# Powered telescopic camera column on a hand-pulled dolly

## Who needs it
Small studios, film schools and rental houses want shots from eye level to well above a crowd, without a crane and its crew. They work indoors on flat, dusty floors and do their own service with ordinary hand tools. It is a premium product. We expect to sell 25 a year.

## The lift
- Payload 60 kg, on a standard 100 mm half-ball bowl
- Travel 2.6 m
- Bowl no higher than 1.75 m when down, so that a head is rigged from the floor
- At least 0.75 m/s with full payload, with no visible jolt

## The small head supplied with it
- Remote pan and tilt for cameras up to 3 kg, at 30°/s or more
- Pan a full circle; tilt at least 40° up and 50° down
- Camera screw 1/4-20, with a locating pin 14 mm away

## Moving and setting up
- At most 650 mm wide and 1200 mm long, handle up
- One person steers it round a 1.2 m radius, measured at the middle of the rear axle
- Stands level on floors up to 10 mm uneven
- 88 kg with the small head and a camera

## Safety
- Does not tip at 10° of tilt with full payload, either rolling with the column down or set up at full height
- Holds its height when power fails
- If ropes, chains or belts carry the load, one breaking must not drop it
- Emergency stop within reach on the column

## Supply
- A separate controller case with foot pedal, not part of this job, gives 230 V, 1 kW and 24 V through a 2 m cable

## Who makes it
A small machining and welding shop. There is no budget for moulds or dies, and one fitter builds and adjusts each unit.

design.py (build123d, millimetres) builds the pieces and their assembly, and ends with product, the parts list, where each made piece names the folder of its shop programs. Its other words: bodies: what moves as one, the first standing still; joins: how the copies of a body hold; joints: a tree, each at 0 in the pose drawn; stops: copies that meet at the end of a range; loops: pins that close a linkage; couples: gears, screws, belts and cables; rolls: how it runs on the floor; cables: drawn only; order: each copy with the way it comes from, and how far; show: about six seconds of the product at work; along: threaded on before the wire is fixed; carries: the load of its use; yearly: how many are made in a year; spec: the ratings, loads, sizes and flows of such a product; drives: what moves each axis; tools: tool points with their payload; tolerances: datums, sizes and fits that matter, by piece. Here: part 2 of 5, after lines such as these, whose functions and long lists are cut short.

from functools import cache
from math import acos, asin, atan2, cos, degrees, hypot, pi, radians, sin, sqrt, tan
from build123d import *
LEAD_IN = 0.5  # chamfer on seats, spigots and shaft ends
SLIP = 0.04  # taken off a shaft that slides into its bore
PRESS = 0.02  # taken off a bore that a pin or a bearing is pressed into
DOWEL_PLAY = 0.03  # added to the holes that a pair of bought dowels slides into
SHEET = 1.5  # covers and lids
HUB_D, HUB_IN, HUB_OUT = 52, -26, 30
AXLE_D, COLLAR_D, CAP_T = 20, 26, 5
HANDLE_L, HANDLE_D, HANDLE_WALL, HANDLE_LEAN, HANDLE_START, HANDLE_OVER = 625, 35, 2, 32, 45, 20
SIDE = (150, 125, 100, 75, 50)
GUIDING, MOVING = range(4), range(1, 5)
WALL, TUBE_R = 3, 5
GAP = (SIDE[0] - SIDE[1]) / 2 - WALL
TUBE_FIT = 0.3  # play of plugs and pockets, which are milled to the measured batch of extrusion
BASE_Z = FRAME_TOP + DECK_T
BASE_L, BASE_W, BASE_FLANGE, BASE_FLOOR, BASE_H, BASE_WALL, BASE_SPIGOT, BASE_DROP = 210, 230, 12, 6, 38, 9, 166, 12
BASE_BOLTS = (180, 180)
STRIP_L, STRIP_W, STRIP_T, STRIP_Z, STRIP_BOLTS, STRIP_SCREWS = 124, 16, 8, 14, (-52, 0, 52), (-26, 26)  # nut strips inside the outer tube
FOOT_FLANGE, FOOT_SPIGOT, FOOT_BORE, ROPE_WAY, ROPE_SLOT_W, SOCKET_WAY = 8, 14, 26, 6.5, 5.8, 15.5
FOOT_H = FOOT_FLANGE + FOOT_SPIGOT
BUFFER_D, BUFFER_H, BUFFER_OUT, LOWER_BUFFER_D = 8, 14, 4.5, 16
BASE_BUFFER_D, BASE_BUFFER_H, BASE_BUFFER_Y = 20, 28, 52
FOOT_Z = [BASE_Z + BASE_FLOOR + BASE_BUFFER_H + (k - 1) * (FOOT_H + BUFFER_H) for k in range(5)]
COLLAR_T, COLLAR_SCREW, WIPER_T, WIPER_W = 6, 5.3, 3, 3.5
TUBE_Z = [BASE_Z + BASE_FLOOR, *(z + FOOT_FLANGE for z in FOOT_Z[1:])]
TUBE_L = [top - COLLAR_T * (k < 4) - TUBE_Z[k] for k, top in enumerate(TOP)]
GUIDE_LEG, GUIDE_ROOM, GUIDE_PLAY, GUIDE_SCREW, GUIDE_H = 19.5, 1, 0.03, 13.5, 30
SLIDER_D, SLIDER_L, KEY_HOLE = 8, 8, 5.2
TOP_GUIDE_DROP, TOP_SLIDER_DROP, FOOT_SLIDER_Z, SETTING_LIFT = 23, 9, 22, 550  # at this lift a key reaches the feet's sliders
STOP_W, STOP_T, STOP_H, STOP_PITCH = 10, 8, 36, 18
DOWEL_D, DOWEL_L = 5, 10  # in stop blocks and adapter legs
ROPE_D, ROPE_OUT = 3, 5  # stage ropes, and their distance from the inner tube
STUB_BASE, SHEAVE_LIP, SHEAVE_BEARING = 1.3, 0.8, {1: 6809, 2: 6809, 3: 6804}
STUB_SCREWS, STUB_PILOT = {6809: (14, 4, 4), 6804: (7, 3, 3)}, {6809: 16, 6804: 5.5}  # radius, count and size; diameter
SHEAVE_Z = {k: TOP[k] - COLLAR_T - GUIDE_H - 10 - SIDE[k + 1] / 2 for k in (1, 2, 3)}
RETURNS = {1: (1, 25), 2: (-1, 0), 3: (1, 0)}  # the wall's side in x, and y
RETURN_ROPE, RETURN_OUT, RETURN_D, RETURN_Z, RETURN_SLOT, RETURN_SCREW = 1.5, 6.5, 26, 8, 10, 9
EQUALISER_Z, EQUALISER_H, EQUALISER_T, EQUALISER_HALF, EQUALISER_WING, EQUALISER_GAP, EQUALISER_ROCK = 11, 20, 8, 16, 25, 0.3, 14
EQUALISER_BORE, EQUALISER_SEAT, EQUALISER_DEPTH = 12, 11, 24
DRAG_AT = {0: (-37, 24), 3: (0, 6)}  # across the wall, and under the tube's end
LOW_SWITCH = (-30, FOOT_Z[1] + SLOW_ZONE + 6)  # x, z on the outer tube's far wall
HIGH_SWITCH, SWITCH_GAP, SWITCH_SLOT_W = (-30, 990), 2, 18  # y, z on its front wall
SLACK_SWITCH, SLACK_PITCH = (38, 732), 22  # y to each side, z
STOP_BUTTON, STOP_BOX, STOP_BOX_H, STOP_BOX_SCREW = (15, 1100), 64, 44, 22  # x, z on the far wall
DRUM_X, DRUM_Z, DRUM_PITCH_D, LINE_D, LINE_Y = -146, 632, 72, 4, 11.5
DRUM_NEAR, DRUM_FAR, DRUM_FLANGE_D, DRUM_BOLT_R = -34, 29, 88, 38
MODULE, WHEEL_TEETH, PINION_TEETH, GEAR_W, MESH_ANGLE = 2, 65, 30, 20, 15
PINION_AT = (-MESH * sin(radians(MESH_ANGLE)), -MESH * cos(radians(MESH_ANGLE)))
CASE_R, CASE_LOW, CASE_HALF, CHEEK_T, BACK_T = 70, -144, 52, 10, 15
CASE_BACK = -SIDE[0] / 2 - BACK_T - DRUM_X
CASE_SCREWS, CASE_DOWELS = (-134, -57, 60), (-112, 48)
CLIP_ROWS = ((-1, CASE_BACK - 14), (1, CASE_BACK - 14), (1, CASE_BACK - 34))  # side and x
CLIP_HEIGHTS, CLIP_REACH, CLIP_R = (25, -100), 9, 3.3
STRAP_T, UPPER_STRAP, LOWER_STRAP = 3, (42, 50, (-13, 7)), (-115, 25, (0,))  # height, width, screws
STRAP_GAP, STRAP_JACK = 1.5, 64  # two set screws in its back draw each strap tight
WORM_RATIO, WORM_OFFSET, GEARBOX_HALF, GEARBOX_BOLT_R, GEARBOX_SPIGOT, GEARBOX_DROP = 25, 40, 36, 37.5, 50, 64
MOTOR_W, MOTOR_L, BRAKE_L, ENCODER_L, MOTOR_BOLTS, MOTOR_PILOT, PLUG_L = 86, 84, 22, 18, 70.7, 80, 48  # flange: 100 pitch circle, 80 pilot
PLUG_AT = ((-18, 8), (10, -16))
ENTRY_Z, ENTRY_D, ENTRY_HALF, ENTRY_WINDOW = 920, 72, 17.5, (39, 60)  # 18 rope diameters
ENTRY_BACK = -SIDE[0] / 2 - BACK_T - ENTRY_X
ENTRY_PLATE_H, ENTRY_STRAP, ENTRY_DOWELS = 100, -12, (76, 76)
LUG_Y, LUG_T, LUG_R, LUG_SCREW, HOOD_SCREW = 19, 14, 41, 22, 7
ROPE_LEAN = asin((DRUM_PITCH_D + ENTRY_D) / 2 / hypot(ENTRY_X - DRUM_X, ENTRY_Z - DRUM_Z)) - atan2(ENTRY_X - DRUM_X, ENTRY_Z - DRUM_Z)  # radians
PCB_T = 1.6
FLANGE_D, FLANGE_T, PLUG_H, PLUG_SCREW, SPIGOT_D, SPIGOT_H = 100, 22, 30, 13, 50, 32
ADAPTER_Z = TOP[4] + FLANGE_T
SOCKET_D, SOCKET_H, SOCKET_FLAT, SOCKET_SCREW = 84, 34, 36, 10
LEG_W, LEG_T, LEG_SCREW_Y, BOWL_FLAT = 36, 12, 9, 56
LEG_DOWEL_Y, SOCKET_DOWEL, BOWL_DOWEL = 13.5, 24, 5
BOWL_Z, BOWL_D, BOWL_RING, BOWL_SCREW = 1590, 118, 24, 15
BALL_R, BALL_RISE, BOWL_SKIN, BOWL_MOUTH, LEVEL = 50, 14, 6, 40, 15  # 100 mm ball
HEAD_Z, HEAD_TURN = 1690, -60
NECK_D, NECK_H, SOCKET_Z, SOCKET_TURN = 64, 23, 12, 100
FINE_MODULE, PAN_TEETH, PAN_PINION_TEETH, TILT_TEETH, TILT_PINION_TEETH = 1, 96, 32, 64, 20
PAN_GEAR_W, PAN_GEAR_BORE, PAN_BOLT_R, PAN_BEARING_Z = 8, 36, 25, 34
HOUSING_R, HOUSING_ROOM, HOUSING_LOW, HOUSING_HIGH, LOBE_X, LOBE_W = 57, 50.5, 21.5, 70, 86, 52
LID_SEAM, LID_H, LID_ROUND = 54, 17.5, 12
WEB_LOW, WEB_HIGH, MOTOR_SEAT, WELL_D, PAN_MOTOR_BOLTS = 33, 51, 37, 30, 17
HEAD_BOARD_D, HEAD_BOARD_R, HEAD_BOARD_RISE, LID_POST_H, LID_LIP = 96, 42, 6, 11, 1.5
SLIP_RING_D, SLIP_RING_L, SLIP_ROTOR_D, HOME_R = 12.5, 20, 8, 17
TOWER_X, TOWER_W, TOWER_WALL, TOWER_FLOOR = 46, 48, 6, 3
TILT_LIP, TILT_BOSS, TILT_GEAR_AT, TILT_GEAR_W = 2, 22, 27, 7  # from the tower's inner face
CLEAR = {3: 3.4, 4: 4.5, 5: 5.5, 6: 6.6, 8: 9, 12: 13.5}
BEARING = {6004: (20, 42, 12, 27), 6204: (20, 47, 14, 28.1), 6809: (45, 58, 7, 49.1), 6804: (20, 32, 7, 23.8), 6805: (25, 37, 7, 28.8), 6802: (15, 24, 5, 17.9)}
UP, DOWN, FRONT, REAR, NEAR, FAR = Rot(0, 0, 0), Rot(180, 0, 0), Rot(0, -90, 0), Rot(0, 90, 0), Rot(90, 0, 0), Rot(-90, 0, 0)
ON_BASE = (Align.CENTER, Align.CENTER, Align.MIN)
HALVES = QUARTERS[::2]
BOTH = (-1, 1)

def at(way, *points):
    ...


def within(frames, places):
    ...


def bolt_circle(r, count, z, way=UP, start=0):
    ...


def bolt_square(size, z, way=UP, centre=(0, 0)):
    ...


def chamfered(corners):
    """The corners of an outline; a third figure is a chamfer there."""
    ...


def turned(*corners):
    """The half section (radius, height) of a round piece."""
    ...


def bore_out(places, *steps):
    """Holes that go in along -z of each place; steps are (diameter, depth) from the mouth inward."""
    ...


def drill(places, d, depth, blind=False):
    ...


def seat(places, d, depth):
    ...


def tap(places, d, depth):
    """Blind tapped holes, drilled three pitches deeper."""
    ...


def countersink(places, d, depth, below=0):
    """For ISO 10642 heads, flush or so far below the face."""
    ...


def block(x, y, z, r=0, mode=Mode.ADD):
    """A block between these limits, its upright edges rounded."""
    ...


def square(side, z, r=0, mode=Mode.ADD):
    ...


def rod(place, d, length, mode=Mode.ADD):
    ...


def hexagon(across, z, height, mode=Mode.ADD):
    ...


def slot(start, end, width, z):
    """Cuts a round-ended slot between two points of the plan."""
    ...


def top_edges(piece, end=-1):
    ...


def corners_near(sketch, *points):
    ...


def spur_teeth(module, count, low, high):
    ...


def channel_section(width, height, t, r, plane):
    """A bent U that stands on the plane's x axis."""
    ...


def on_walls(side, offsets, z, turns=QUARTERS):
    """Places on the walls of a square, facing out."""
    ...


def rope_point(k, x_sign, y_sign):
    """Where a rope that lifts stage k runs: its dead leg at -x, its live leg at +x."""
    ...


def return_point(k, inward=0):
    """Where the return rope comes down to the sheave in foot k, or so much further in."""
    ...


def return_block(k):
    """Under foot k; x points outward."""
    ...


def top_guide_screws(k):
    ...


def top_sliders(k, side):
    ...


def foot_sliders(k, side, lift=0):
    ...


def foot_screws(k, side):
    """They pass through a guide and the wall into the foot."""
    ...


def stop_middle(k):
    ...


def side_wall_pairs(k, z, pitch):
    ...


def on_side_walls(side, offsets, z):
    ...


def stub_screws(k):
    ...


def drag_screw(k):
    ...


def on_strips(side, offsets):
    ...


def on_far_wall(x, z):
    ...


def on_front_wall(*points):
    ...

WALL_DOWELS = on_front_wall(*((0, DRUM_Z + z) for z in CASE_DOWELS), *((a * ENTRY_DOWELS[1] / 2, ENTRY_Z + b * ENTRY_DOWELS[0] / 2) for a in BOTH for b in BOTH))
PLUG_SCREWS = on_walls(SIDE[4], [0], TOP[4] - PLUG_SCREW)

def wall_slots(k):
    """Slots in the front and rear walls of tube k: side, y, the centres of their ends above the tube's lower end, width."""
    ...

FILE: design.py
def stage_tube(k):
    """The origin is the middle of its lower end."""
    here = [Pos(0, 0, -TUBE_Z[k])]
    with BuildPart() as tube:
        square(SIDE[k], (0, TUBE_L[k]), TUBE_R)
        square(SIDE[k] - 2 * WALL, (0, TUBE_L[k]), TUBE_R - WALL, Mode.SUBTRACT)
        countersink(within(here, side_wall_pairs(k, stop_middle(k), STOP_PITCH) if k in GUIDING else PLUG_SCREWS), 4, WALL)
        if k in GUIDING:
            countersink(within(here, top_guide_screws(k)), 3, WALL)
            seat(within(here, top_sliders(k, SIDE[k]) + foot_sliders(k + 1, SIDE[k], SETTING_LIFT)), KEY_HOLE, WALL)
            drill(within(here, on_side_walls(SIDE[k], [0], stop_middle(k))), DOWEL_D, WALL)
        if k in SHEAVE_Z:
            countersink(within(here, stub_screws(k)), STUB_SCREWS[SHEAVE_BEARING[k]][2], WALL)
            drill(within(here, on_side_walls(SIDE[k], [0], SHEAVE_Z[k])), STUB_PILOT[SHEAVE_BEARING[k]], WALL)
        if k in MOVING:
            drill(within(here, foot_screws(k, SIDE[k])), CLEAR[4], WALL)
        if k in DRAG_AT:
            drill(within(here, drag_screw(k)), 6, WALL)
        for side, y, (low, high), width in wall_slots(k):
            with BuildSketch(Plane.YZ.offset(side * SIDE[k] / 2)):
                SlotCenterPoint((y, (low + high) / 2), (y, high), width)
            extrude(amount=-side * WALL, mode=Mode.SUBTRACT)
        if k == 0:
            drill(within(here, on_strips(SIDE[0], STRIP_BOLTS)), CLEAR[8], WALL)
            countersink(within(here, on_strips(SIDE[0], STRIP_SCREWS)), 4, WALL)
            drill(within(here, WALL_DOWELS), 8, WALL)
            drill(within(here, [on_far_wall(*LOW_SWITCH), *on_front_wall(HIGH_SWITCH)]), 12, WALL)
            drill(within(here, [on_far_wall(*STOP_BUTTON) * Pos(s * STOP_BOX_SCREW, s * STOP_BOX_SCREW) for s in BOTH]), 4, WALL)
            with BuildSketch(Plane.YZ.offset(-SIDE[0] / 2)):
                with Locations((0, ENTRY_Z - TUBE_Z[0])):
                    RectangleRounded(*ENTRY_WINDOW, 4.5)
            extrude(amount=WALL, mode=Mode.SUBTRACT)
    return tube.part


@cache
def make_outer_tube():
    return stage_tube(0)


@cache
def make_first_tube():
    return stage_tube(1)


@cache
def make_second_tube():
    return stage_tube(2)


@cache
def make_third_tube():
    return stage_tube(3)


@cache
def make_top_tube():
    return stage_tube(4)


BASE_SIDE = SIDE[0] + 2 * BASE_WALL
BASE_BUFFERS = [Pos(0, s * BASE_BUFFER_Y, BASE_FLOOR) for s in BOTH]


@cache
def make_column_base():
    """At the 500 N m that tip the dolly, the outer M8 screws carry 1.2 kN each; they slip at 2.8 and tear out of the tube at 8."""
    with BuildPart() as base:
        block((-BASE_L / 2, BASE_L / 2), (-BASE_W / 2, BASE_W / 2), (0, BASE_FLANGE), 14)
        chamfer(top_edges(base), LEAD_IN)
        square(BASE_SIDE, (BASE_FLANGE, BASE_H), 12)
        square(SIDE[0] + TUBE_FIT, (BASE_FLOOR, BASE_H), TUBE_R + TUBE_FIT / 2, Mode.SUBTRACT)
        chamfer(base.faces().sort_by(Axis.Z)[-1].edges(), 1)
        rod(DOWN, BASE_SPIGOT, BASE_DROP)
        chamfer(top_edges(base, 0), LEAD_IN)
        drill(bolt_square(BASE_BOLTS, BASE_FLANGE), CLEAR[12], BASE_FLANGE)
        drill(within([Pos(0, 0, -BASE_Z)], on_strips(BASE_SIDE, STRIP_BOLTS)), CLEAR[8], BASE_WALL)
        drill(at(UP, (0, 0, BASE_FLOOR)), 16, BASE_FLOOR + BASE_DROP)  # cable gland
        drill(BASE_BUFFERS, 6, BASE_FLOOR + BASE_DROP)
        drill([Pos(*rope_point(2, -1, s), BASE_FLOOR) for s in BOTH], 8, BASE_FLOOR + BASE_DROP)
        drill([Pos(*rope_point(k, -1, s), BASE_FLOOR) for k in (3, 4) for s in BOTH], SOCKET_WAY, BASE_FLOOR + BASE_DROP)  # a socket reaches the rope adjusters above
    return base.part


def upper_buffers(k):
    return [Pos(0, s * (SIDE[k] / 2 + BUFFER_OUT), FOOT_FLANGE) for s in BOTH]


def lower_buffers(k):
    """On top of foot k; the next foot lands on them."""
    return [Pos(0, s * SIDE[k + 1] / 2, FOOT_H) for s in BOTH]


def live_ends(k):
    """Where the ropes that lift stage k take hold of it."""
    return [rope_point(k, 1, s) if k > 1 else (-SIDE[1] / 2 - ROPE_OUT, s * LINE_Y) for s in BOTH]


def plug_side(k):
    return SIDE[k] - 2 * WALL - TUBE_FIT


def rope_slots(k):
    """Open to the flange's edge, so that a made-up rope is laid in; the next tube keeps it there."""
    return [((x, y), (x, y + b * GAP)) for a in BOTH for b in BOTH for x, y in [rope_point(k, a, b)] if k > 1]


def return_slot(k):
    return return_point(k, RETURN_D - 1.5), return_point(k, -RETURN_SLOT)


RETURN_SCREWS = [Pos(0, s * RETURN_SCREW, 0) * DOWN for s in BOTH]


def foot_blank(k):
    """A foot before its slots are cut."""
    plug, edge = plug_side(k), SIDE[k] / 2 + GAP - 1
    with BuildPart() as foot:
        square(2 * edge, (0, FOOT_FLANGE), 4)
        if k == 1:  # room for the equaliser and for the lower switch
            block((-edge - 10, -plug / 2), (-EQUALISER_HALF - 4, EQUALISER_HALF + 4), (0, FOOT_FLANGE), 6.5, Mode.SUBTRACT)
            block((LOW_SWITCH[0] - 11, LOW_SWITCH[0] + 11), (SIDE[1] / 2, edge + 10), (0, FOOT_FLANGE), 6.5, Mode.SUBTRACT)
        square(plug, (FOOT_FLANGE, FOOT_H), 3)
        chamfer(top_edges(foot), LEAD_IN)
        seat(at(UP, (0, 0, FOOT_H)), FOOT_BORE, FOOT_H)
        for stage, d in ((k + 1, ROPE_WAY), (k + 2, 8), (k + 3, SOCKET_WAY)):
            if stage <= 4:
                drill([Pos(*rope_point(stage, -1, s), FOOT_H) for s in BOTH], d, FOOT_H)
        drill(upper_buffers(k), 4, FOOT_FLANGE)
        tap(within([Pos(0, 0, -FOOT_Z[k])], foot_screws(k, plug)), 4, 9.7)
        if k in RETURNS:
            tap(lower_buffers(k), 4, 8)
            tap(within([return_block(k)], RETURN_SCREWS), 3, 7)
        if k == 1:
            drill(at(FRONT, (-plug / 2, 0, EQUALISER_Z)), EQUALISER_SEAT, EQUALISER_DEPTH + 1.5, blind=True)
        else:
            drill(at(UP, (*return_point(k - 1, RETURN_D), FOOT_H)), CLEAR[3], FOOT_H)
    return foot.part


def stage_foot(k):
    """Closes a tube, hangs on its two ropes, and anchors those of the next stage but one."""
    with BuildPart() as foot:
        add(foot_blank(k))
        for start, end in rope_slots(k):
            slot(start, end, ROPE_SLOT_W, (0, FOOT_FLANGE))
        if k in RETURNS:
            slot(*return_slot(k), RETURN_SLOT, (0, FOOT_H))
    return foot.part


@cache
def make_first_foot():
    return stage_foot(1)


@cache
def make_second_foot():
    return stage_foot(2)


@cache
def make_third_foot():
    return stage_foot(3)


@cache
def make_top_foot():
    return stage_foot(4)


def corner_section(inner, outer):
    """An L that fills a corner of the gap; the origin is the inner tube's corner."""
    with BuildSketch() as section:
        Polygon((outer, -GUIDE_LEG), (outer, outer), (-GUIDE_LEG, outer), (-GUIDE_LEG, inner), (inner, inner), (inner, -GUIDE_LEG), align=None)
        fillet(corners_near(section, (inner, inner)), 4.5)
        fillet(corners_near(section, (outer, outer)), 2.5)
    return section.sketch


def on_legs(face, z):
    return at(REAR, (face, -GUIDE_SCREW, z)) + at(FAR, (-GUIDE_SCREW, face, z))


@cache
def make_top_guide():
    with BuildPart() as guide:
        extrude(corner_section(GUIDE_ROOM, GAP), GUIDE_H)
        chamfer(top_edges(guide, 0), LEAD_IN)
        drill(on_legs(GAP, GUIDE_H - TOP_GUIDE_DROP), 3, GAP)
        drill(on_legs(GAP, GUIDE_H - TOP_SLIDER_DROP), SLIDER_D, GAP)
        tap(at(UP, (COLLAR_SCREW, COLLAR_SCREW, GUIDE_H)), 4, 12)
    return guide.part


FOOT_GUIDE_T, FOOT_GUIDE_CORNER = GAP - GUIDE_ROOM, 0.4


@cache
def make_foot_guide():
    """Drilled in both legs, so that it suits any corner; the ropes pass its bevel."""
    t = FOOT_GUIDE_T
    with BuildPart() as guide:
        extrude(corner_section(0, t), GUIDE_H)
        split(bisect_by=Plane((FOOT_GUIDE_CORNER, FOOT_GUIDE_CORNER, 0), z_dir=(-1, -1, 0)))
        chamfer(top_edges(guide), LEAD_IN)
        countersink(on_legs(t, FOOT_SPIGOT / 2), 4, t)
        drill(on_legs(t, FOOT_SLIDER_Z), SLIDER_D, t)
    return guide.part


@cache
def make_slider():
    """Acetal set screw with flat ends; it turns stiffly in its guide and so stays set."""
    with BuildPart() as screw:
        revolve(turned((0, -SLIDER_L), (SLIDER_D / 2, -SLIDER_L, 0.3), (SLIDER_D / 2, 0, 0.3), (0, 0)))
        hexagon(4, -4, 4, Mode.SUBTRACT)
    return screw.part


@cache
def make_stop_block():
    """Its dowel finds the hole in the wall and takes the buffer's push."""
    with BuildPart() as stop:
        Box(STOP_H, STOP_W, STOP_T, align=ON_BASE)
        drill([Pos(s * STOP_PITCH / 2, 0, STOP_T) for s in BOTH], 4, STOP_T)
        drill(at(UP, (0, 0, STOP_T)), DOWEL_D - PRESS, STOP_T)
    return stop.part


@cache
def make_nut_strip():
    """Two small screws fix it to the tube before the base goes on."""
    with BuildPart() as strip:
        Box(STRIP_L, STRIP_W, STRIP_T, align=ON_BASE)
        drill([Pos(x, 0, STRIP_T) for x in STRIP_BOLTS], 8, STRIP_T)
        drill([Pos(x, 0, STRIP_T) for x in STRIP_SCREWS], 4, STRIP_T)
    return strip.part


@cache
def make_equaliser():
    """Rocks on the first foot, so that both winch ropes pull alike; if one breaks, a wing lands on the flange and the other holds. x points up."""
    half, rock = EQUALISER_H / 2, radians(EQUALISER_ROCK)
    under = (EQUALISER_WING * sin(rock) + FOOT_FLANGE - EQUALISER_Z) / cos(rock)
    side = [(-half, EQUALISER_HALF), (under, EQUALISER_HALF), (under, EQUALISER_WING), (half, EQUALISER_WING)]
    with BuildPart() as beam:
        with BuildSketch() as outline:
            Polygon(*((x, -y) for x, y in side), *side[::-1], align=None)
            fillet(corners_near(outline, *((under, s * EQUALISER_HALF) for s in BOTH)), 3.2)
        extrude(amount=EQUALISER_T)
        bore_out(at(UP, (0, 0, EQUALISER_T)), (EQUALISER_BORE + 3, 0), (EQUALISER_BORE, 1.5), (EQUALISER_BORE, EQUALISER_T))
        drill([Pos(half, s * LINE_Y, ROPE_OUT - EQUALISER_GAP) * REAR for s in BOTH], 4.5, EQUALISER_H)
    return beam.part


@cache
def make_equaliser_pin():
    """Pressed into the foot up to its shoulder, and shut in by the outer tube's wall; 170 MPa with 60 kg on the bowl."""
    r, seat_r, shoulder = (EQUALISER_BORE - SLIP) / 2, EQUALISER_SEAT / 2 + PRESS, (plug_side(1) - SIDE[1]) / 2 - EQUALISER_GAP
    end, head = shoulder - EQUALISER_DEPTH, EQUALISER_T + 0.1
    with BuildPart() as pin:
        revolve(turned((0, end), (seat_r, end, LEAD_IN), (seat_r, shoulder), (r, shoulder), (r, head - 1.5), (r + 1.2, head - 0.3), (r + 1.2, head), (0, head)))
    return pin.part


@cache
def make_return_block():
    """The housing of a small bought sheave; the origin is under its axle, on the face that is screwed on."""
    with BuildPart() as housing:
        for s in BOTH:
            block((-7, 7), sorted((s * 3.5, s * (RETURN_SLOT / 2 - 0.2))), (-2, RETURN_Z + 6))
            block((-5, 5), sorted((s * 3.5, s * (RETURN_SCREW + 4))), (-2, 0))
        rod(Pos(0, -3.5, RETURN_Z) * FAR, 6, 7)
        drill([p * Pos(0, 0, 2) for p in RETURN_SCREWS], CLEAR[3], 2)
    return housing.part


@cache
def make_return_sheave():
    """It stands too close to the housing's cheeks for a slack rope to leave it."""
    r = RETURN_D / 2 + RETURN_ROPE
    with BuildPart() as wheel:
        revolve(turned((3.02, -3.2), (r, -3.2, 0.3), (r, 3.2, 0.3), (3.02, 3.2)))
        revolve(rope_groove(RETURN_D, 0, RETURN_ROPE), mode=Mode.SUBTRACT)
    return wheel.part


def collar_screws(k):
    return bolt_square([SIDE[k + 1] + 2 * COLLAR_SCREW] * 2, COLLAR_T)


def collar(k):
    """Caps the gap above tube k and traps its wiper."""
    with BuildPart() as ring:
        square(SIDE[k], (0, COLLAR_T), TUBE_R)
        square(SIDE[k + 1] + 2, (0, COLLAR_T), TUBE_R + 1, Mode.SUBTRACT)
        chamfer(top_edges(ring), LEAD_IN)
        square(SIDE[k + 1] + 2 * WIPER_W + 0.2, (0, WIPER_T), TUBE_R + WIPER_W + 0.1, Mode.SUBTRACT)
        countersink(collar_screws(k), 4, COLLAR_T)
        if k + 1 in RETURNS:
            drill(at(UP, (*return_point(k + 1), COLLAR_T)), CLEAR[3], COLLAR_T)
    return ring.part


@cache
def make_outer_collar():
    return collar(0)


@cache
def make_first_collar():
    return collar(1)


@cache
def make_second_collar():
    return collar(2)


@cache
def make_third_collar():
    return collar(3)


def wiper(k):
    with BuildPart() as felt:
        square(SIDE[k + 1] + 2 * WIPER_W, (0, WIPER_T), TUBE_R + WIPER_W)
        square(SIDE[k + 1], (0, WIPER_T), TUBE_R, Mode.SUBTRACT)
    return felt.part


@cache
def make_outer_wiper():
    return wiper(0)


@cache
def make_first_wiper():
    return wiper(1)


@cache
def make_second_wiper():
    return wiper(2)


@cache
def make_third_wiper():
    return wiper(3)


def stub(bearing):
    """Screwed to the inside of a wall, which is at z = 0; its pilot sits in a reamed hole there and takes the ropes' load."""
    bore, _, width, _ = BEARING[bearing]
    r, shoulder, high = (bore + 0.012) / 2, bore / 2 + 1.5, STUB_BASE + width  # k5
    pilot, end, (screw_r, count, screw) = (STUB_PILOT[bearing] - SLIP) / 2, 0.2 - WALL, STUB_SCREWS[bearing]
    with BuildPart() as pin:
        revolve(turned((0, end), (pilot, end, 0.3), (pilot, 0), (shoulder, 0), (shoulder, STUB_BASE), (r, STUB_BASE), (r, high, LEAD_IN), (0, high)))
        drill(bolt_circle(screw_r, count, high), screw, high)
    return pin.part


@cache
def make_large_stub():
    return stub(6809)


@cache
def make_sheave_stub():
    return stub(6804)


def rope_groove(pitch_d, z, rope):
    """The section of a groove a tenth wider than its rope."""
    r = 0.55 * rope
    with BuildSketch(Plane.XZ) as section:
        with Locations((pitch_d / 2 - rope / 2 + r + 5, z)):
            SlotCenterToCenter(10, 2 * r)
    return section.sketch


def sheave(k):
    """Lies flat in the gap inside tube k; its pitch diameter is the next tube's width."""
    _, outside, width, _ = BEARING[SHEAVE_BEARING[k]]
    r, seat_r, lip, low, high = (SIDE[k + 1] + ROPE_D) / 2, (outside - PRESS) / 2, outside / 2 - 1.5, STUB_BASE - SHEAVE_LIP, STUB_BASE + width
    with BuildPart() as wheel:
        revolve(turned((lip, low), (r, low, 0.3), (r, high, 0.3), (seat_r, high, LEAD_IN), (seat_r, STUB_BASE), (lip, STUB_BASE)))
        revolve(rope_groove(SIDE[k + 1], GAP - ROPE_OUT, ROPE_D), mode=Mode.SUBTRACT)
    return wheel.part


@cache
def make_first_sheave():
    return sheave(1)


@cache
def make_second_sheave():
    return sheave(2)


@cache
def make_third_sheave():
    return sheave(3)


@cache
def make_buffer(d, high, stud):
    with BuildPart() as buffer:
        revolve(turned((0, -1.5 * stud), (stud / 2, -1.5 * stud, 0.4), (stud / 2, 0), (d / 2, 0), (d / 2, high, 1), (0, high)))
    return buffer.part


ADJUSTER_IN, ADJUSTER_OUT, ADJUSTER_HEAD = 12, 8, 10
SLEEVE_L, SHANK_L, WINCH_STOP_L, DRUM_STOP_L, RETURN_STOP_L = 18, 22, 20, 14, 6  # of the ropes' end fittings
RETURN_STUD = (-34, -14, 10)  # its barrel's end, and its thread's


@cache
def make_rope_adjuster():
    """Hollow and slit; it enters a foot's underside at z = 0. The rope's sleeve swivels in its head, so one socket sets it."""
    low = -ADJUSTER_OUT - ADJUSTER_HEAD
    with BuildPart() as screw:
        revolve(turned((0, -ADJUSTER_OUT), (4, -ADJUSTER_OUT), (4, ADJUSTER_IN, 0.6), (0, ADJUSTER_IN)))
        hexagon(10, low, ADJUSTER_HEAD)
        bore_out(at(DOWN, (0, 0, low)), (6.1, 0), (6.1, ADJUSTER_HEAD - 2), (3.4, ADJUSTER_HEAD - 2), (3.4, ADJUSTER_IN - low))
        block((-1.55, 1.55), (0, 6), (low, ADJUSTER_IN), mode=Mode.SUBTRACT)
    return screw.part


@cache
def make_rope_stop(rope, d, length):
    with BuildPart() as ferrule:
        revolve(turned((rope / 2, 0), (d / 2, 0), (d / 2, length, 0.6), (rope / 2, length)))
    return ferrule.part


@cache
def make_stage_rope_stop():
    """Its head bears at z = 0; the swaged shank stands up through the flange."""
    with BuildPart() as stop:
        revolve(turned((ROPE_D / 2, -4), (4, -4, 1), (4, 0), (2.7, 0), (2.7, SHANK_L, 0.5), (ROPE_D / 2, SHANK_L)))
    return stop.part


@cache
def make_return_terminal():
    """Swaged on a return rope; its nut bears on a collar at z = 0, and a screwdriver holds its tip."""
    end, low, high = RETURN_STUD
    with BuildPart() as terminal:
        revolve(turned((0, end), (1.6, end, 0.3), (1.6, low), (1.5, low), (1.5, high, 0.3), (0, high)))
        block((-2, 2), (-0.25, 0.25), (high - 1, high), mode=Mode.SUBTRACT)
    return terminal.part


@cache
def make_drag_screw():
    """Its shoulder seats on the wall at z = 0, so only the sprung tip presses the inner tube: 8 N of drag against chatter, and it cannot clamp."""
    tip = GUIDE_PLAY - WALL - GAP
    with BuildPart() as screw:
        revolve(turned((0, tip), (2, tip, 0.5), (2, -8), (3, -8, 0.5), (3, 0), (5, 0), (5, 26), (7, 26, 0.8), (7, 33, 0.8), (0, 33)))
    return screw.part


SWITCH_L = 45


@cache
def make_limit_switch():
    """M12 inductive switch; the origin is its sensing face."""
    with BuildPart() as switch:
        revolve(turned((0, 0), (6, 0, 0.6), (6, SWITCH_L - 5), (4.5, SWITCH_L - 5), (4.5, SWITCH_L), (0, SWITCH_L)))
    return switch.part


def winch_rope_x(z):
    """Where the winch ropes run at this height, between drum and entry sheave."""
    return DRUM_X + DRUM_PITCH_D / 2 / cos(ROPE_LEAN) - (z - DRUM_Z) * tan(ROPE_LEAN)


@cache
def make_slack_switch(side):
    """The taut winch rope on this side holds its roller in; z points away from the tube, x upward."""
    reach = -SIDE[0] / 2 - BACK_T - winch_rope_x(SLACK_SWITCH[1] + 24) - LINE_D / 2 - 4
    with BuildPart() as switch:
        block((-22, 22), (-11, 11), (0, 17), 3)
        block((22, 26), (-4, 4), (4, reach))
        rod(Pos(24, -4 * side, reach) * (FAR if side < 0 else NEAR), 8, 30)
        drill([Pos(s * SLACK_PITCH / 2, 0, 17) for s in BOTH], CLEAR[4], 17)
    return switch.part


@cache
def make_cable_clip():
    """P-clip for a 4 mm cable that runs along y."""
    loop = Pos(CLIP_REACH, -4.5, CLIP_R) * FAR
    with BuildPart() as clip:
        block((-5, CLIP_REACH), (-4.5, 4.5), (0, SHEET))
        rod(loop, 2 * CLIP_R, 9)
        rod(loop, 4, 9, Mode.SUBTRACT)
        drill(at(UP, (0, 0, SHEET)), CLEAR[4], SHEET)
    return clip.part


@cache
def make_handle_bumper():
    with BuildPart() as bumper:
        revolve(turned((0, -SHEET - 3), (3.7, -SHEET - 3, 1.2), (3.7, -SHEET), (3, -SHEET), (3, 0), (10, 0), (9, 14, 1.5), (0, 14)))
    return bumper.part


@cache
def make_thumb_screw(d, shank, neck, head):
    with BuildPart() as screw:
        revolve(turned((0, -shank), (d / 2, -shank, 0.5), (d / 2, 0), (d, 0), (d, neck), (head / 2, neck, 0.8), (head / 2, neck + 7, 0.8), (0, neck + 7)))
    return screw.part


# ---------------------------------------------------------------- winch; on its plates x is as in the product and y points up

CHEEK_MIDDLE = CHEEK_T / 2
COVER_SCREWS = at(FAR, (16, CASE_R, CHEEK_MIDDLE)) + at(FRONT, (-CASE_R, -25, CHEEK_MIDDLE), (-CASE_R, CASE_LOW + 22, CHEEK_MIDDLE))
FLOOR_SCREW_X = (-54, 30)
GEARBOX_SCREWS = within([Pos(*PINION_AT)], bolt_circle(GEARBOX_BOLT_R, 4, CHEEK_T))
AXLE_SOCKET = 5


def case_cheek(side, floor_screws):
    with BuildPart() as cheek:
        with BuildSketch() as outline:
            Polygon((-CASE_R, CASE_LOW), (CASE_BACK, CASE_LOW), (CASE_BACK, CASE_R), (-CASE_R, CASE_R), align=None)
            fillet(corners_near(outline, (-CASE_R, CASE_R)), CASE_R)
        extrude(amount=CHEEK_T)
        drill(at(UP, (0, 0, CHEEK_T)), CLEAR[8], CHEEK_T)
        tap([Pos(CASE_BACK, y, CHEEK_MIDDLE) * REAR for y in CASE_SCREWS], 6, 12)
        tap(COVER_SCREWS + [Pos(x, CASE_LOW, CHEEK_MIDDLE) * NEAR for x in floor_screws], 4, 8)
        drill([Pos(x, y, CHEEK_T) for s, x in CLIP_ROWS if s == side for y in CLIP_HEIGHTS], 4, CHEEK_T)
    return cheek.part


@cache
def make_near_cheek():
    with BuildPart() as cheek:
        add(case_cheek(-1, FLOOR_SCREW_X[:1]))
        seat([DOWN], AXLE_D, AXLE_SOCKET)
        seat(at(DOWN, PINION_AT), GEARBOX_SPIGOT, CHEEK_T)
        drill(GEARBOX_SCREWS, CLEAR[6], CHEEK_T)
    return cheek.part


@cache
def make_far_cheek():
    with BuildPart() as cheek:
        add(case_cheek(1, FLOOR_SCREW_X))
        seat(at(UP, (0, 0, CHEEK_T)), AXLE_D, AXLE_SOCKET)
    return cheek.part


BACK_SCREWS = [Pos(x, s * (CASE_HALF + CHEEK_MIDDLE), 0) * DOWN for s in BOTH for x in CASE_SCREWS]
SLACK_SEATS = [Pos(SLACK_SWITCH[1] - DRUM_Z, s * SLACK_SWITCH[0], BACK_T) for s in BOTH]
SLACK_TAPS = within(SLACK_SEATS, [Pos(s * SLACK_PITCH / 2, 0, 0) for s in BOTH])
GUARD_SCREW_Y = 11


def strap_taps(heights):
    """In the edges of a plate that lies against the tube."""
    tap([Pos(x, s * SIDE[0] / 2, BACK_T / 2) * way for x in heights for s, way in zip(BOTH, (NEAR, FAR))], 6, 11)


@cache
def make_winch_back():
    """Lies against the tube at z = 0; x points up. Its tabs carry the slack rope switches."""
    half, high, (x, y, _) = SIDE[0] / 2, CASE_R + SHEET, SLACK_SEATS[1].position
    side = [(high, y - 11), (x + 22, y - 11), (x + 22, y + 11), (high, y + 11), (high, half), (CASE_LOW, half)]
    roots = [(high, a * y + b * 11) for a in BOTH for b in BOTH]
    with BuildPart() as back:
        with BuildSketch() as outline:
            Polygon(*((u, -v) for u, v in side[::-1]), *side, align=None)
            fillet([v for v in outline.vertices() if v not in corners_near(outline, *roots)], 2)
            fillet(corners_near(outline, *roots), 6.5)
        extrude(amount=BACK_T)
        tap([Pos(high, s * GUARD_SCREW_Y, BACK_T / 2) * REAR for s in BOTH], 4, 8)
        drill(SLACK_TAPS, 4, BACK_T)
        block((-47, 47), (DRUM_FAR - 4, CASE_HALF - 0.5), (0, BACK_T), 6.5, Mode.SUBTRACT)  # clears the gear wheel
        countersink(BACK_SCREWS, 6, BACK_T, 0.2)
        seat([Pos(x, 0, 0) * DOWN for x in CASE_DOWELS], 8 - PRESS, BACK_T)
        strap_taps([height + x for height, _, screws in (UPPER_STRAP, LOWER_STRAP) for x in screws])
    return back.part


STRAP_L = SIDE[0] + BACK_T + STRAP_GAP + STRAP_T
STRAP_JACKS = [Pos(s * STRAP_JACK, 0, 0) * NEAR for s in BOTH]


def strap_screws(strap):
    return [Pos(s * (SIDE[0] / 2 + STRAP_T), STRAP_L - BACK_T / 2, z) * way for z in strap[2] for s, way in zip(BOTH, (FRONT, REAR))]


def tube_strap(strap):
    """A U round the outer tube, open toward +y."""
    with BuildPart() as band:
        extrude(channel_section(SIDE[0] + 2 * STRAP_T, STRAP_L, STRAP_T, TUBE_R, Plane.XY), strap[1] / 2, both=True)
        drill(strap_screws(strap), CLEAR[6], STRAP_T)
        drill(STRAP_JACKS, 5, STRAP_T)
    return band.part

@cache
def make_upper_strap():
    return tube_strap(UPPER_STRAP)


@cache
def make_lower_strap():
    return tube_strap(LOWER_STRAP)


CASE_W = 2 * (CASE_HALF + CHEEK_T)
COVER_HOLES = within([Pos(0, 0, CASE_HALF), Pos(0, 0, -CASE_HALF - CHEEK_T)], [p * Pos(0, 0, SHEET) for p in COVER_SCREWS])
ROPE_SLOT = (round(winch_rope_x(DRUM_Z + CASE_R + SHEET) - DRUM_X, 1), 6, 52)  # its place, width and length
BUMPER = Rot(0, 0, -HANDLE_LEAN) * Pos(-CASE_R - SHEET, 0, 0) * FRONT


@cache
def make_winch_cover():
    r, out = CASE_R, CASE_R + SHEET
    with BuildPart() as cover:
        with BuildSketch():
            with BuildLine():
                Polyline((0, r), (CASE_BACK, r), (CASE_BACK, out), (0, out))
                Polyline((-r, 0), (-r, CASE_LOW), (-out, CASE_LOW), (-out, 0))
                for radius in (r, out):
                    CenterArc((0, 0), radius, 90, 90)
            make_face()
        extrude(amount=CASE_W / 2, both=True)
        drill(COVER_HOLES, CLEAR[4], SHEET)
        drill([BUMPER], 6, 2 * SHEET)
        with BuildSketch(Plane.XZ.offset(-out)):  # open to the rear edge, so that the cover slides over the ropes
            with Locations((ROPE_SLOT[0] - ROPE_SLOT[1] / 2, 0)):
                RectangleRounded(CASE_BACK, ROPE_SLOT[2], 3, align=(Align.MIN, Align.CENTER))
        extrude(amount=SHEET, mode=Mode.SUBTRACT)
    return cover.part


GUARD_HOLES = [Pos(CASE_BACK + BACK_T / 2, s * GUARD_SCREW_Y, SHEET) for s in BOTH]


@cache
def make_rope_guard():
    """Closes the cover's notch behind the ropes, to a slot too narrow for a finger; x and y as in the product."""
    half = ROPE_SLOT[2] / 2 + 5
    with BuildPart() as guard:
        block((ROPE_SLOT[0] + ROPE_SLOT[1] / 2, CASE_BACK - 0.5), (-half, half), (0, SHEET), 2)
        block((CASE_BACK - 6, CASE_BACK + BACK_T - 1), (-GUARD_SCREW_Y - 8, GUARD_SCREW_Y + 8), (0, SHEET), 2)
        drill(GUARD_HOLES, CLEAR[4], SHEET)
    return guard.part


GEARBOX_Y = GEARBOX_HALF - CASE_HALF
WORM_X = PINION_AT[0] + WORM_OFFSET
FLOOR_HOLES = [Pos(x, s * (CASE_HALF + CHEEK_MIDDLE), 0) * DOWN for s, xs in ((-1, FLOOR_SCREW_X[:1]), (1, FLOOR_SCREW_X)) for x in xs]


@cache
def make_winch_floor():
    """Slides in from the front, round the gearbox's neck; x and y as in the product."""
    with BuildPart() as floor:
        with BuildSketch():
            with Locations(((CASE_BACK - CASE_R - SHEET) / 2, 0)):
                Rectangle(CASE_BACK + CASE_R + SHEET, CASE_W)
            with Locations((WORM_X + 40, GEARBOX_Y)):
                SlotCenterToCenter(80, 58, mode=Mode.SUBTRACT)
        extrude(amount=SHEET)
        drill(FLOOR_HOLES, CLEAR[4], SHEET)
    return floor.part


DRUM_END, DRUM_BOLTS = DRUM_FAR + GEAR_W, 6
DRUM_FLANGES, ANCHOR_R = (DRUM_NEAR + 4, DRUM_FAR - 8), DRUM_PITCH_D / 2 + 0.5  # their inner faces


@cache
def make_rope_drum():
    """Each rope's plain end is clamped behind a flange, where its length is set, and it winds from there toward the middle; z is the product's y."""
    _, outside, width, _ = BEARING[6004]
    barrel, flange, seat_r, c = (DRUM_PITCH_D - LINE_D) / 2, DRUM_FLANGE_D / 2, (outside - PRESS) / 2, LEAD_IN
    near, far = DRUM_FLANGES
    with BuildPart() as drum:
        revolve(turned((seat_r, DRUM_NEAR, c), (flange, DRUM_NEAR, c), (flange, near), (barrel, near), (barrel, far), (flange, far),
                       (flange, DRUM_FAR, c), (HUB_D / 2 - SLIP / 2, DRUM_FAR), (HUB_D / 2 - SLIP / 2, DRUM_END, c), (seat_r, DRUM_END, c), (seat_r, DRUM_END - width),
                       (19, DRUM_END - width), (19, DRUM_NEAR + width), (seat_r, DRUM_NEAR + width)))
        drill(bolt_circle(DRUM_BOLT_R, DRUM_BOLTS, DRUM_FAR, start=30), 6, 8)
        drill(at(UP, (ANCHOR_R, 0, DRUM_FAR)), 4.5, DRUM_FAR - DRUM_NEAR)
    return drum.part


@cache
def make_drum_axle():
    bore, _, width, _ = BEARING[6004]
    end, r = CASE_HALF + AXLE_SOCKET, bore / 2
    with BuildPart() as axle:
        revolve(turned((0, -end), (r, -end, LEAD_IN), (r, DRUM_NEAR + width), (12.5, DRUM_NEAR + width), (12.5, DRUM_END - width), (r, DRUM_END - width), (r, end, LEAD_IN), (0, end)))
        tap(at(UP, (0, 0, end)) + at(DOWN, (0, 0, -end)), 8, 14)
    return axle.part


WHEEL_POCKET = 6.5


@cache
def make_winch_wheel():
    with BuildPart() as wheel:
        spur_teeth(MODULE, WHEEL_TEETH, 0, GEAR_W)
        seat([DOWN], HUB_D, GEAR_W)
        bore_out(bolt_circle(DRUM_BOLT_R, DRUM_BOLTS, GEAR_W, start=30), (11, 0), (11, WHEEL_POCKET), (CLEAR[6], WHEEL_POCKET), (CLEAR[6], GEAR_W))
        drill(at(UP, (ANCHOR_R, 0, GEAR_W)), 10.5, GEAR_W)  # clears a rope's stop
    return wheel.part


PINION_LOW, PINION_BORE, PINION_KEY = -2, 18, (6, 11.8)  # keyway: width, depth from the axis
PINION_SEAT = GEAR_W - 3


def keyway(key, low, high):
    block((0, key[1]), (-key[0] / 2, key[0] / 2), (low, high), mode=Mode.SUBTRACT)


@cache
def make_winch_pinion():
    with BuildPart() as pinion:
        spur_teeth(MODULE, PINION_TEETH, PINION_LOW, GEAR_W + 1)
        drill(at(UP, (0, 0, GEAR_W + 1)), 36, GEAR_W + 1 - PINION_SEAT)  # takes an axle cap
        drill(at(UP, (0, 0, PINION_SEAT)), PINION_BORE, PINION_SEAT - PINION_LOW)
        keyway(PINION_KEY, PINION_LOW, PINION_SEAT)
    return pinion.part


@cache
def make_gearbox():
    """Size 40 worm gearbox, its input down; the origin is the middle of its output axis."""
    with BuildPart() as case:
        with BuildSketch(Plane.XZ):
            with Locations((13, 0)):
                RectangleRounded(114, 92, 14)
        extrude(amount=GEARBOX_HALF, both=True)
        rod(Pos(0, -GEARBOX_HALF, 0) * NEAR, GEARBOX_SPIGOT, 8)
        with Locations((WORM_OFFSET, 0, 0)):
            rod(DOWN, 56, GEARBOX_DROP - 8)
        block((WORM_OFFSET - MOTOR_W / 2, WORM_OFFSET + MOTOR_W / 2), (-MOTOR_W / 2, MOTOR_W / 2), (-GEARBOX_DROP, 8 - GEARBOX_DROP), 6)
        bore_out(at(FAR, (0, GEARBOX_HALF, 0)), (25.1, 0), (25.1, 25.9), (50.4, 25.9), (50.4, 46.1), (25.1, 46.1), (25.1, 70))
        bore_out(at(DOWN, (WORM_OFFSET, 0, -GEARBOX_DROP)), (MOTOR_PILOT, 0), (MOTOR_PILOT, 3.5), (24.1, 3.5), (24.1, 39.9), (28.2, 39.9), (28.2, 90.1), (12.1, 90.1), (12.1, 102))
        drill(within([Pos(0, -GEARBOX_HALF, 0) * NEAR], bolt_circle(GEARBOX_BOLT_R, 4, 0)), 6, 12)
        drill(bolt_square([MOTOR_BOLTS] * 2, -GEARBOX_DROP, DOWN, (WORM_OFFSET, 0)), 6, 8)
    return case.part


OUTPUT_SHOULDER = DRUM_FAR + PINION_LOW - GEARBOX_Y
OUTPUT_END = DRUM_FAR + PINION_SEAT - 0.3 - GEARBOX_Y


@cache
def make_gearbox_output():
    """The worm wheel on its shaft, with the key."""
    r, key = (PINION_BORE - SLIP) / 2, (PINION_KEY[0] - SLIP) / 2
    with BuildPart() as shaft:
        revolve(turned((0, -32), (12.5, -32), (12.5, -10), (25, -10), (25, 10), (12.5, 10), (12.5, OUTPUT_SHOULDER), (r, OUTPUT_SHOULDER), (r, OUTPUT_END, LEAD_IN), (0, OUTPUT_END)))
        block((5, PINION_KEY[1] - 0.3), (-key, key), (OUTPUT_SHOULDER, OUTPUT_END - 1))
        drill(at(UP, (0, 0, OUTPUT_END)), 6, 16)
    return shaft.part


@cache
def make_gearbox_worm():
    """Its hollow end takes the motor's keyed shaft; the origin is the motor's face."""
    with BuildPart() as worm:
        revolve(turned((9.5, 4), (12, 4), (12, 40), (14, 40), (14, 90), (6, 90), (6, 101), (0, 101), (0, 36), (9.5, 36)))
        keyway((6, 11.2), 4, 36)
    return worm.part


@cache
def make_gearbox_cap():
    with BuildPart() as cap:
        revolve(turned((0, 0), (17, 0), (17, 4, 1.5), (11, 4), (11, 2), (0, 2)))
    return cap.part


def motor_section(z):
    with BuildSketch(Plane.XY.offset(z)) as section:
        Rectangle(MOTOR_W, MOTOR_W)
        with GridLocations(MOTOR_W, MOTOR_W, 2, 2):
            RectangleRounded(30, 30, 7, mode=Mode.SUBTRACT)
    return section.sketch


@cache
def make_servo_stator():
    with BuildPart() as stator:
        square(MOTOR_W, (-8, 0), 6)
        extrude(motor_section(-8), 8 - MOTOR_L)
        rod(UP, MOTOR_PILOT, 3)
        bore_out(at(UP, (0, 0, 3)), (19.1, 0), (19.1, 14.9), (45, 14.9), (45, MOTOR_L - 4.9), (12.1, MOTOR_L - 4.9), (12.1, MOTOR_L + 3))
        drill(bolt_square([MOTOR_BOLTS] * 2, 0), CLEAR[6], 8)
    return stator.part


@cache
def make_servo_rotor():
    low, disc = -MOTOR_L - BRAKE_L - 6, -MOTOR_L - 8
    with BuildPart() as rotor:
        revolve(turned((0, low), (6, low), (6, disc - 5), (24, disc - 5), (24, disc), (6, disc), (6, 8 - MOTOR_L), (22, 8 - MOTOR_L), (22, -12), (9.5, -12), (9.5, 35, LEAD_IN), (0, 35)))
        block((6, 11), (-3, 3), (8, 32))
    return rotor.part


@cache
def make_servo_brake():
    with BuildPart() as brake:
        extrude(motor_section(0), -BRAKE_L)
        bore_out([UP], (13, 0), (13, 7.7), (50, 7.7), (50, 13.3), (13, 13.3), (13, BRAKE_L))
    return brake.part


@cache
def make_servo_encoder():
    with BuildPart() as cap:
        revolve(turned((0, -8), (7, -8), (7, 0), (37, 0), (35, -ENCODER_L, 3), (0, -ENCODER_L)))
        for x, y in PLUG_AT:
            rod(Pos(x, y, -ENCODER_L) * DOWN, 12, 10)
    return cap.part


@cache
def make_motor_plug():
    with BuildPart() as plug:
        revolve(turned((6, 2), (8.5, 2, 0.5), (8.5, 16), (7.5, 17), (7.5, 38), (5.5, PLUG_L), (0, PLUG_L), (0, 10), (6, 10)))
    return plug.part


LUG_SOCKET, LUG_MIDDLE = 10, LUG_Y + LUG_T / 2
LUG_SCREWS = bolt_square((2 * LUG_SCREW, 2 * LUG_MIDDLE), 0, DOWN)


@cache
def make_entry_plate():
    """Leads the entry sheave's load into the tube's side walls. It lies against the tube at z = 0; x points up."""
    with BuildPart() as plate:
        block((-ENTRY_PLATE_H / 2, ENTRY_PLATE_H / 2), (-SIDE[0] / 2, SIDE[0] / 2), (0, BACK_T), 2)
        block((-LUG_R, LUG_R), (-ENTRY_HALF - 1, ENTRY_HALF + 1), (0, BACK_T), 6.5, Mode.SUBTRACT)
        countersink(LUG_SCREWS, 6, BACK_T, 0.2)
        seat(bolt_square(ENTRY_DOWELS, 0, DOWN), 8 - PRESS, BACK_T)
        strap_taps([ENTRY_STRAP - x for x in UPPER_STRAP[2]])
    return plate.part


def lug_outline(r):
    with BuildSketch() as outline:
        Circle(r)
        split(bisect_by=Plane.YZ, keep=Keep.BOTTOM)
        Rectangle(ENTRY_BACK, 2 * r, align=(Align.MIN, Align.CENTER))
    return outline.sketch


def hood_screws(r, z):
    return [Pos(HOOD_SCREW, s * r, z) * way for s, way in zip(BOTH, (NEAR, FAR))]


@cache
def make_entry_lug():
    """One of two that carry the entry sheave; the origin is on its pin, the tube is at +x."""
    with BuildPart() as lug:
        extrude(lug_outline(LUG_R), LUG_T)
        seat([DOWN], BEARING[6204][0], LUG_SOCKET)
        tap([Pos(ENTRY_BACK, s * LUG_SCREW, LUG_T / 2) * REAR for s in BOTH], 6, 12)
        tap(hood_screws(LUG_R, LUG_T / 2), 4, 8)
    return lug.part


HOOD_HALF, HOOD_SLOT_W, HOOD_SLOT = LUG_Y + LUG_T, 6, (204, 228)  # the slots' ends in degrees
HOOD_HOLES = [p for s in BOTH for p in hood_screws(LUG_R + SHEET, s * LUG_MIDDLE)]


@cache
def make_entry_hood():
    """Keeps fingers out of the sheave's nip and slack ropes in their grooves."""
    with BuildPart() as hood:
        extrude(lug_outline(LUG_R + SHEET) - lug_outline(LUG_R), HOOD_HALF, both=True)
        drill(HOOD_HOLES, CLEAR[4], SHEET)
        with BuildSketch(Plane.XZ.rotated((0, 0, HOOD_SLOT[0]))):
            with Locations(*[(LUG_R, s * LINE_Y) for s in BOTH]):
                Rectangle(4 * SHEET, HOOD_SLOT_W)
        revolve(revolution_arc=HOOD_SLOT[1] - HOOD_SLOT[0], mode=Mode.SUBTRACT)
    return hood.part


@cache
def make_entry_sheave():
    _, outside, width, _ = BEARING[6204]
    r, seat_r, half, c = ENTRY_D / 2 + 2.5, (outside - PRESS) / 2, ENTRY_HALF, LEAD_IN
    with BuildPart() as wheel:
        revolve(turned((seat_r, -half, c), (r, -half, c), (r, half, c), (seat_r, half, c), (seat_r, half - width), (21, half - width), (21, width - half), (seat_r, width - half)))
        for s in BOTH:
            revolve(rope_groove(ENTRY_D, s * LINE_Y, LINE_D), mode=Mode.SUBTRACT)
    return wheel.part


@cache
def make_entry_pin():
    bore, _, width, _ = BEARING[6204]
    end, collar_end, r = LUG_Y + LUG_SOCKET - 0.2, ENTRY_HALF - width, bore / 2
    with BuildPart() as pin:
        revolve(turned((0, -end), (r, -end, LEAD_IN), (r, -collar_end), (12.5, -collar_end), (12.5, collar_end), (r, collar_end), (r, end, LEAD_IN), (0, end)))
    return pin.part


# ---------------------------------------------------------------- bowl adapter

PLUG_SIDE, CABLE_BORE, GLAND_THREAD, SET_SCREW_Z = plug_side(4), 17, 11, 17


@cache
def make_top_flange():
    """Plugs the top tube, whose end is at z = 0; the adapter's screw holds in its groove."""
    r, high, groove = (SPIGOT_D - SLIP) / 2, FLANGE_T + SPIGOT_H, FLANGE_T + SET_SCREW_Z
    with BuildPart() as flange:
        revolve(turned((0, 0), (FLANGE_D / 2, 0, 2), (FLANGE_D / 2, FLANGE_T, 4), (r, FLANGE_T), (r, groove - 4.5), (r - 3, groove - 4.5), (r - 3, groove + 4.5), (r, groove + 4.5), (r, high, 1), (0, high)))
        square(PLUG_SIDE, (-PLUG_H, 0), 3)
        chamfer(top_edges(flange, 0), LEAD_IN)
        seat(at(UP, (0, 0, high)), CABLE_BORE, high + PLUG_H - GLAND_THREAD)
        drill(at(DOWN, (0, 0, -PLUG_H)), 16, GLAND_THREAD)  # the gland that the coiled cable hangs from
        drill(on_walls(PLUG_SIDE, [0], -PLUG_SCREW), 4, PLUG_SIDE / 2)
    return flange.part


def leg_screws(x, z):
    return on_walls(2 * x, (-LEG_SCREW_Y, LEG_SCREW_Y), z, HALVES)


def leg_dowels(x, z):
    """They take the shear and the pitching moment: 1.6 kN each with 60 kg at 150 from the axis."""
    return on_walls(2 * x, (-LEG_DOWEL_Y, LEG_DOWEL_Y), z, HALVES)


def dowel_holes(places, d):
    drill(places, d, DOWEL_L / 2 + 1, blind=True)


def flats(x, low, high):
    for s in BOTH:
        block(sorted((s * x, s * 2 * x)), (-x, x), (low, high), mode=Mode.SUBTRACT)


@cache
def make_adapter_socket():
    with BuildPart() as socket:
        revolve(turned((SPIGOT_D / 2, 0, 1), (SOCKET_D / 2, 0, LEAD_IN), (SOCKET_D / 2, SOCKET_H, 3), (SPIGOT_D / 2, SOCKET_H, LEAD_IN)))
        flats(SOCKET_FLAT, 0, SOCKET_H)
        drill(leg_screws(SOCKET_FLAT, SOCKET_SCREW), 6, 16)
        dowel_holes(leg_dowels(SOCKET_FLAT, SOCKET_DOWEL), DOWEL_D + DOWEL_PLAY)
        drill(at(FAR, (0, SOCKET_D / 2, SET_SCREW_Z)), 8, 20)
    return socket.part


LEG_H, LEG_FOOT = BOWL_Z - ADAPTER_Z, 16


@cache
def make_adapter_leg():
    """x and z as on the adapter."""
    foot, out = SOCKET_FLAT + LEG_FOOT, BOWL_FLAT + LEG_T
    with BuildPart() as leg:
        with BuildSketch(Plane.XZ) as outline:
            Polygon((SOCKET_FLAT, 1), (foot, 1), (foot, 20), (out, 38), (out, LEG_H), (BOWL_FLAT, LEG_H), (BOWL_FLAT, 52), (SOCKET_FLAT, 32), align=None)
            fillet(corners_near(outline, (foot, 20), (out, 38), (BOWL_FLAT, 52)), 7)
            fillet(corners_near(outline, (out, LEG_H)), 3)
        extrude(amount=LEG_W / 2, both=True)
        countersink(leg_screws(foot, SOCKET_SCREW)[:2], 6, LEG_FOOT)
        countersink(leg_screws(out, LEG_H - BOWL_SCREW)[:2], 6, LEG_T)
        dowel_holes([p * DOWN for p in leg_dowels(SOCKET_FLAT, SOCKET_DOWEL)[:2] + leg_dowels(BOWL_FLAT, LEG_H - BOWL_DOWEL)[:2]], DOWEL_D - PRESS)
    return leg.part


@cache
def make_bowl():
    """Seat for a 100 mm ball; the origin is the middle of its rim."""
    skin = BALL_R + BOWL_SKIN
    with BuildPart() as bowl:
        with BuildSketch(Plane.XZ):
            with Locations((0, BALL_RISE)):
                Circle(skin)
            Rectangle(BOWL_D, 2 * BOWL_RING)
            with Locations((0, BALL_RISE)):
                Circle(BALL_R, mode=Mode.SUBTRACT)
            with Locations((BOWL_MOUTH / 2, 0)):
                Rectangle(skin, skin, align=(Align.MIN, Align.MAX), mode=Mode.INTERSECT)
        revolve()
        flats(BOWL_FLAT, -BOWL_RING, 0)
        tap(leg_screws(BOWL_FLAT, -BOWL_SCREW), 6, 9.5)
        dowel_holes(leg_dowels(BOWL_FLAT, -BOWL_DOWEL), DOWEL_D + DOWEL_PLAY)
    return bowl.part


# The fluid head is bought, and stays locked under the remote head; its origin is the middle of the bowl's rim
DRAG_RING_Z = (12, 42)
PLATFORM_Z, STUD_D, STUD_PITCH, STUD_L = HEAD_Z - BOWL_Z, 9.525, 25.4 / 16, 7  # 3/8-16 stud
FLUID_SPINDLE = turned((0, DRAG_RING_Z[0]), (12, DRAG_RING_Z[0]), (12, 50), (18, 50), (18, 56), (0, 56))


@cache
def make_fluid_head_ball():
    with BuildPart() as ball:
        with BuildSketch(Plane.XZ):
            with Locations((0, BALL_RISE)):
                Circle(BALL_R)
            Polygon((0, -32), (50, -32), (50, 1), (44, 1), (35, 5), (35, DRAG_RING_Z[0]), (0, DRAG_RING_Z[0]), align=None, mode=Mode.INTERSECT)
        revolve()
        revolve(FLUID_SPINDLE)
        rod(Pos(0, 0, -32) * DOWN, 10, 30)
    return ball.part


@cache
def make_fluid_head_ring():
    with BuildPart() as ring:
        revolve(turned((0, DRAG_RING_Z[0]), (36, DRAG_RING_Z[0], 1.5), (36, DRAG_RING_Z[1]), (0, DRAG_RING_Z[1])))
        drill(bolt_circle(38, 18, DRAG_RING_Z[1] - 4), 7, 22)
        revolve(FLUID_SPINDLE, mode=Mode.SUBTRACT)
    return ring.part


@cache
def make_fluid_head_body():
    low = DRAG_RING_Z[1]
    with BuildPart() as body:
        revolve(turned((0, low), (46, low, 3), (50, low + 14), (44, low + 34), (0, low + 34)))
        rod(Pos(-44, 0, low + 27) * REAR, 50, 88)
        with BuildSketch(Plane.YZ):
            Polygon((-56, PLATFORM_Z - 20), (60, PLATFORM_Z - 30), (146, PLATFORM_Z - 26), (146, PLATFORM_Z - 17), (44, PLATFORM_Z), (-56, PLATFORM_Z), align=None)
        extrude(amount=30, both=True)
        with Locations(Rot(0, 0, -30) * Pos(40, 0, low + 1) * REAR):
            rod(UP, 10, 12)
            rod(Pos(0, 0, 12), 26, 16)  # pan brake
        drill(at(DOWN, (0, 0, DRAG_RING_Z[0])), 72, low - DRAG_RING_Z[0])
        revolve(FLUID_SPINDLE, mode=Mode.SUBTRACT)
        rod(Pos(0, 0, PLATFORM_Z), STUD_D, STUD_L)
    return body.part


@cache
def make_tie_down():
    with BuildPart() as knob:
        with BuildSketch(Plane.XZ):
            Polygon(*chamfered([(0, -92), (18, -92, 3), (18, -80, 3), (8, -76), (8, -54), (14, -48), (29, -40), (29, -30), (22, -30), (22, -40), (5, -44), (5, -76), (0, -76)]), align=None)
            with Locations((0, BALL_RISE)):
                Circle(BALL_R + BOWL_SKIN, mode=Mode.SUBTRACT)  # its cup bears on the bowl's outside
        revolve()
    return knob.part


# ---------------------------------------------------------------- remote head; z = 0 is its underside

PAN_NUT_Z, PAN_NUT_H, PAN_THREAD = PAN_BEARING_Z + 2 * BEARING[6805][2], 7, 24
PAN_GEAR_SCREWS = bolt_circle(PAN_BOLT_R, 3, 0, start=SOCKET_TURN + 60)
HEAD_SOCKET = Rot(0, 0, SOCKET_TURN) * Pos(NECK_D / 2, 0, SOCKET_Z) * REAR
STUD_LOCK = Rot(0, 0, SOCKET_TURN + 180) * Pos(NECK_D / 2, 0, 4) * REAR  # a set screw keeps the pan drive from undoing the stud
FLOOR_SCREW_R, LID_FLAT = (HOUSING_R + HOUSING_ROOM) / 2, TOWER_X - 0.3
WIRE_WAY = 22  # from the board to the tower
LID_POCKETS = ((98, 12, 40), (91, WEB_HIGH + HEAD_BOARD_RISE + PCB_T + LID_POST_H - LID_SEAM + LID_LIP, WIRE_WAY))  # diameter, depth, and the opening toward the tower


@cache
def make_pan_spindle():
    r, gear, high, c = BEARING[6805][0] / 2, NECK_H + PAN_GEAR_W - 0.5, PAN_NUT_Z + PAN_NUT_H, LEAD_IN
    spigot, thread = (PAN_GEAR_BORE - SLIP) / 2, PAN_THREAD / 2
    with BuildPart() as spindle:
        revolve(turned((STUD_D / 2, 0), (NECK_D / 2, 0, 1), (NECK_D / 2, NECK_H, c), (spigot, NECK_H), (spigot, gear, c), (14.25, gear), (14.25, PAN_BEARING_Z), (r, PAN_BEARING_Z),
                       (r, PAN_NUT_Z - 1, c), (thread - 0.7, PAN_NUT_Z - 1), (thread - 0.7, PAN_NUT_Z + 1), (thread, PAN_NUT_Z + 1), (thread, high, 0.7),
                       (SLIP_RING_D / 2, high, 1), (SLIP_RING_D / 2, 8.5), (STUD_D / 2, 7.6)))
        tap(within([Pos(0, 0, NECK_H)], PAN_GEAR_SCREWS), 4, 9)
        drill([HEAD_SOCKET], 8, NECK_D / 2)
        bore_out([STUD_LOCK], (CLEAR[4], 0), (CLEAR[4], 17), (4, 17.15), (4, NECK_D / 2))
    return spindle.part


@cache
def make_pan_gear():
    with BuildPart() as gear:
        spur_teeth(FINE_MODULE, PAN_TEETH, 0, PAN_GEAR_W)
        seat([DOWN], PAN_GEAR_BORE, PAN_GEAR_W)
        countersink(within([Pos(0, 0, PAN_GEAR_W)], PAN_GEAR_SCREWS), 4, PAN_GEAR_W)
    return gear.part


SMALL_SHAFT, SMALL_KEY = 6, (2, 4)


def small_pinion(count, width):
    with BuildPart() as pinion:
        spur_teeth(FINE_MODULE, count, 0, width)
        seat(at(UP, (0, 0, width)), SMALL_SHAFT, width)
        keyway(SMALL_KEY, 0, width)
    return pinion.part


@cache
def make_pan_pinion():
    return small_pinion(PAN_PINION_TEETH, PAN_GEAR_W)


@cache
def make_tilt_pinion():
    return small_pinion(TILT_PINION_TEETH, TILT_GEAR_W)
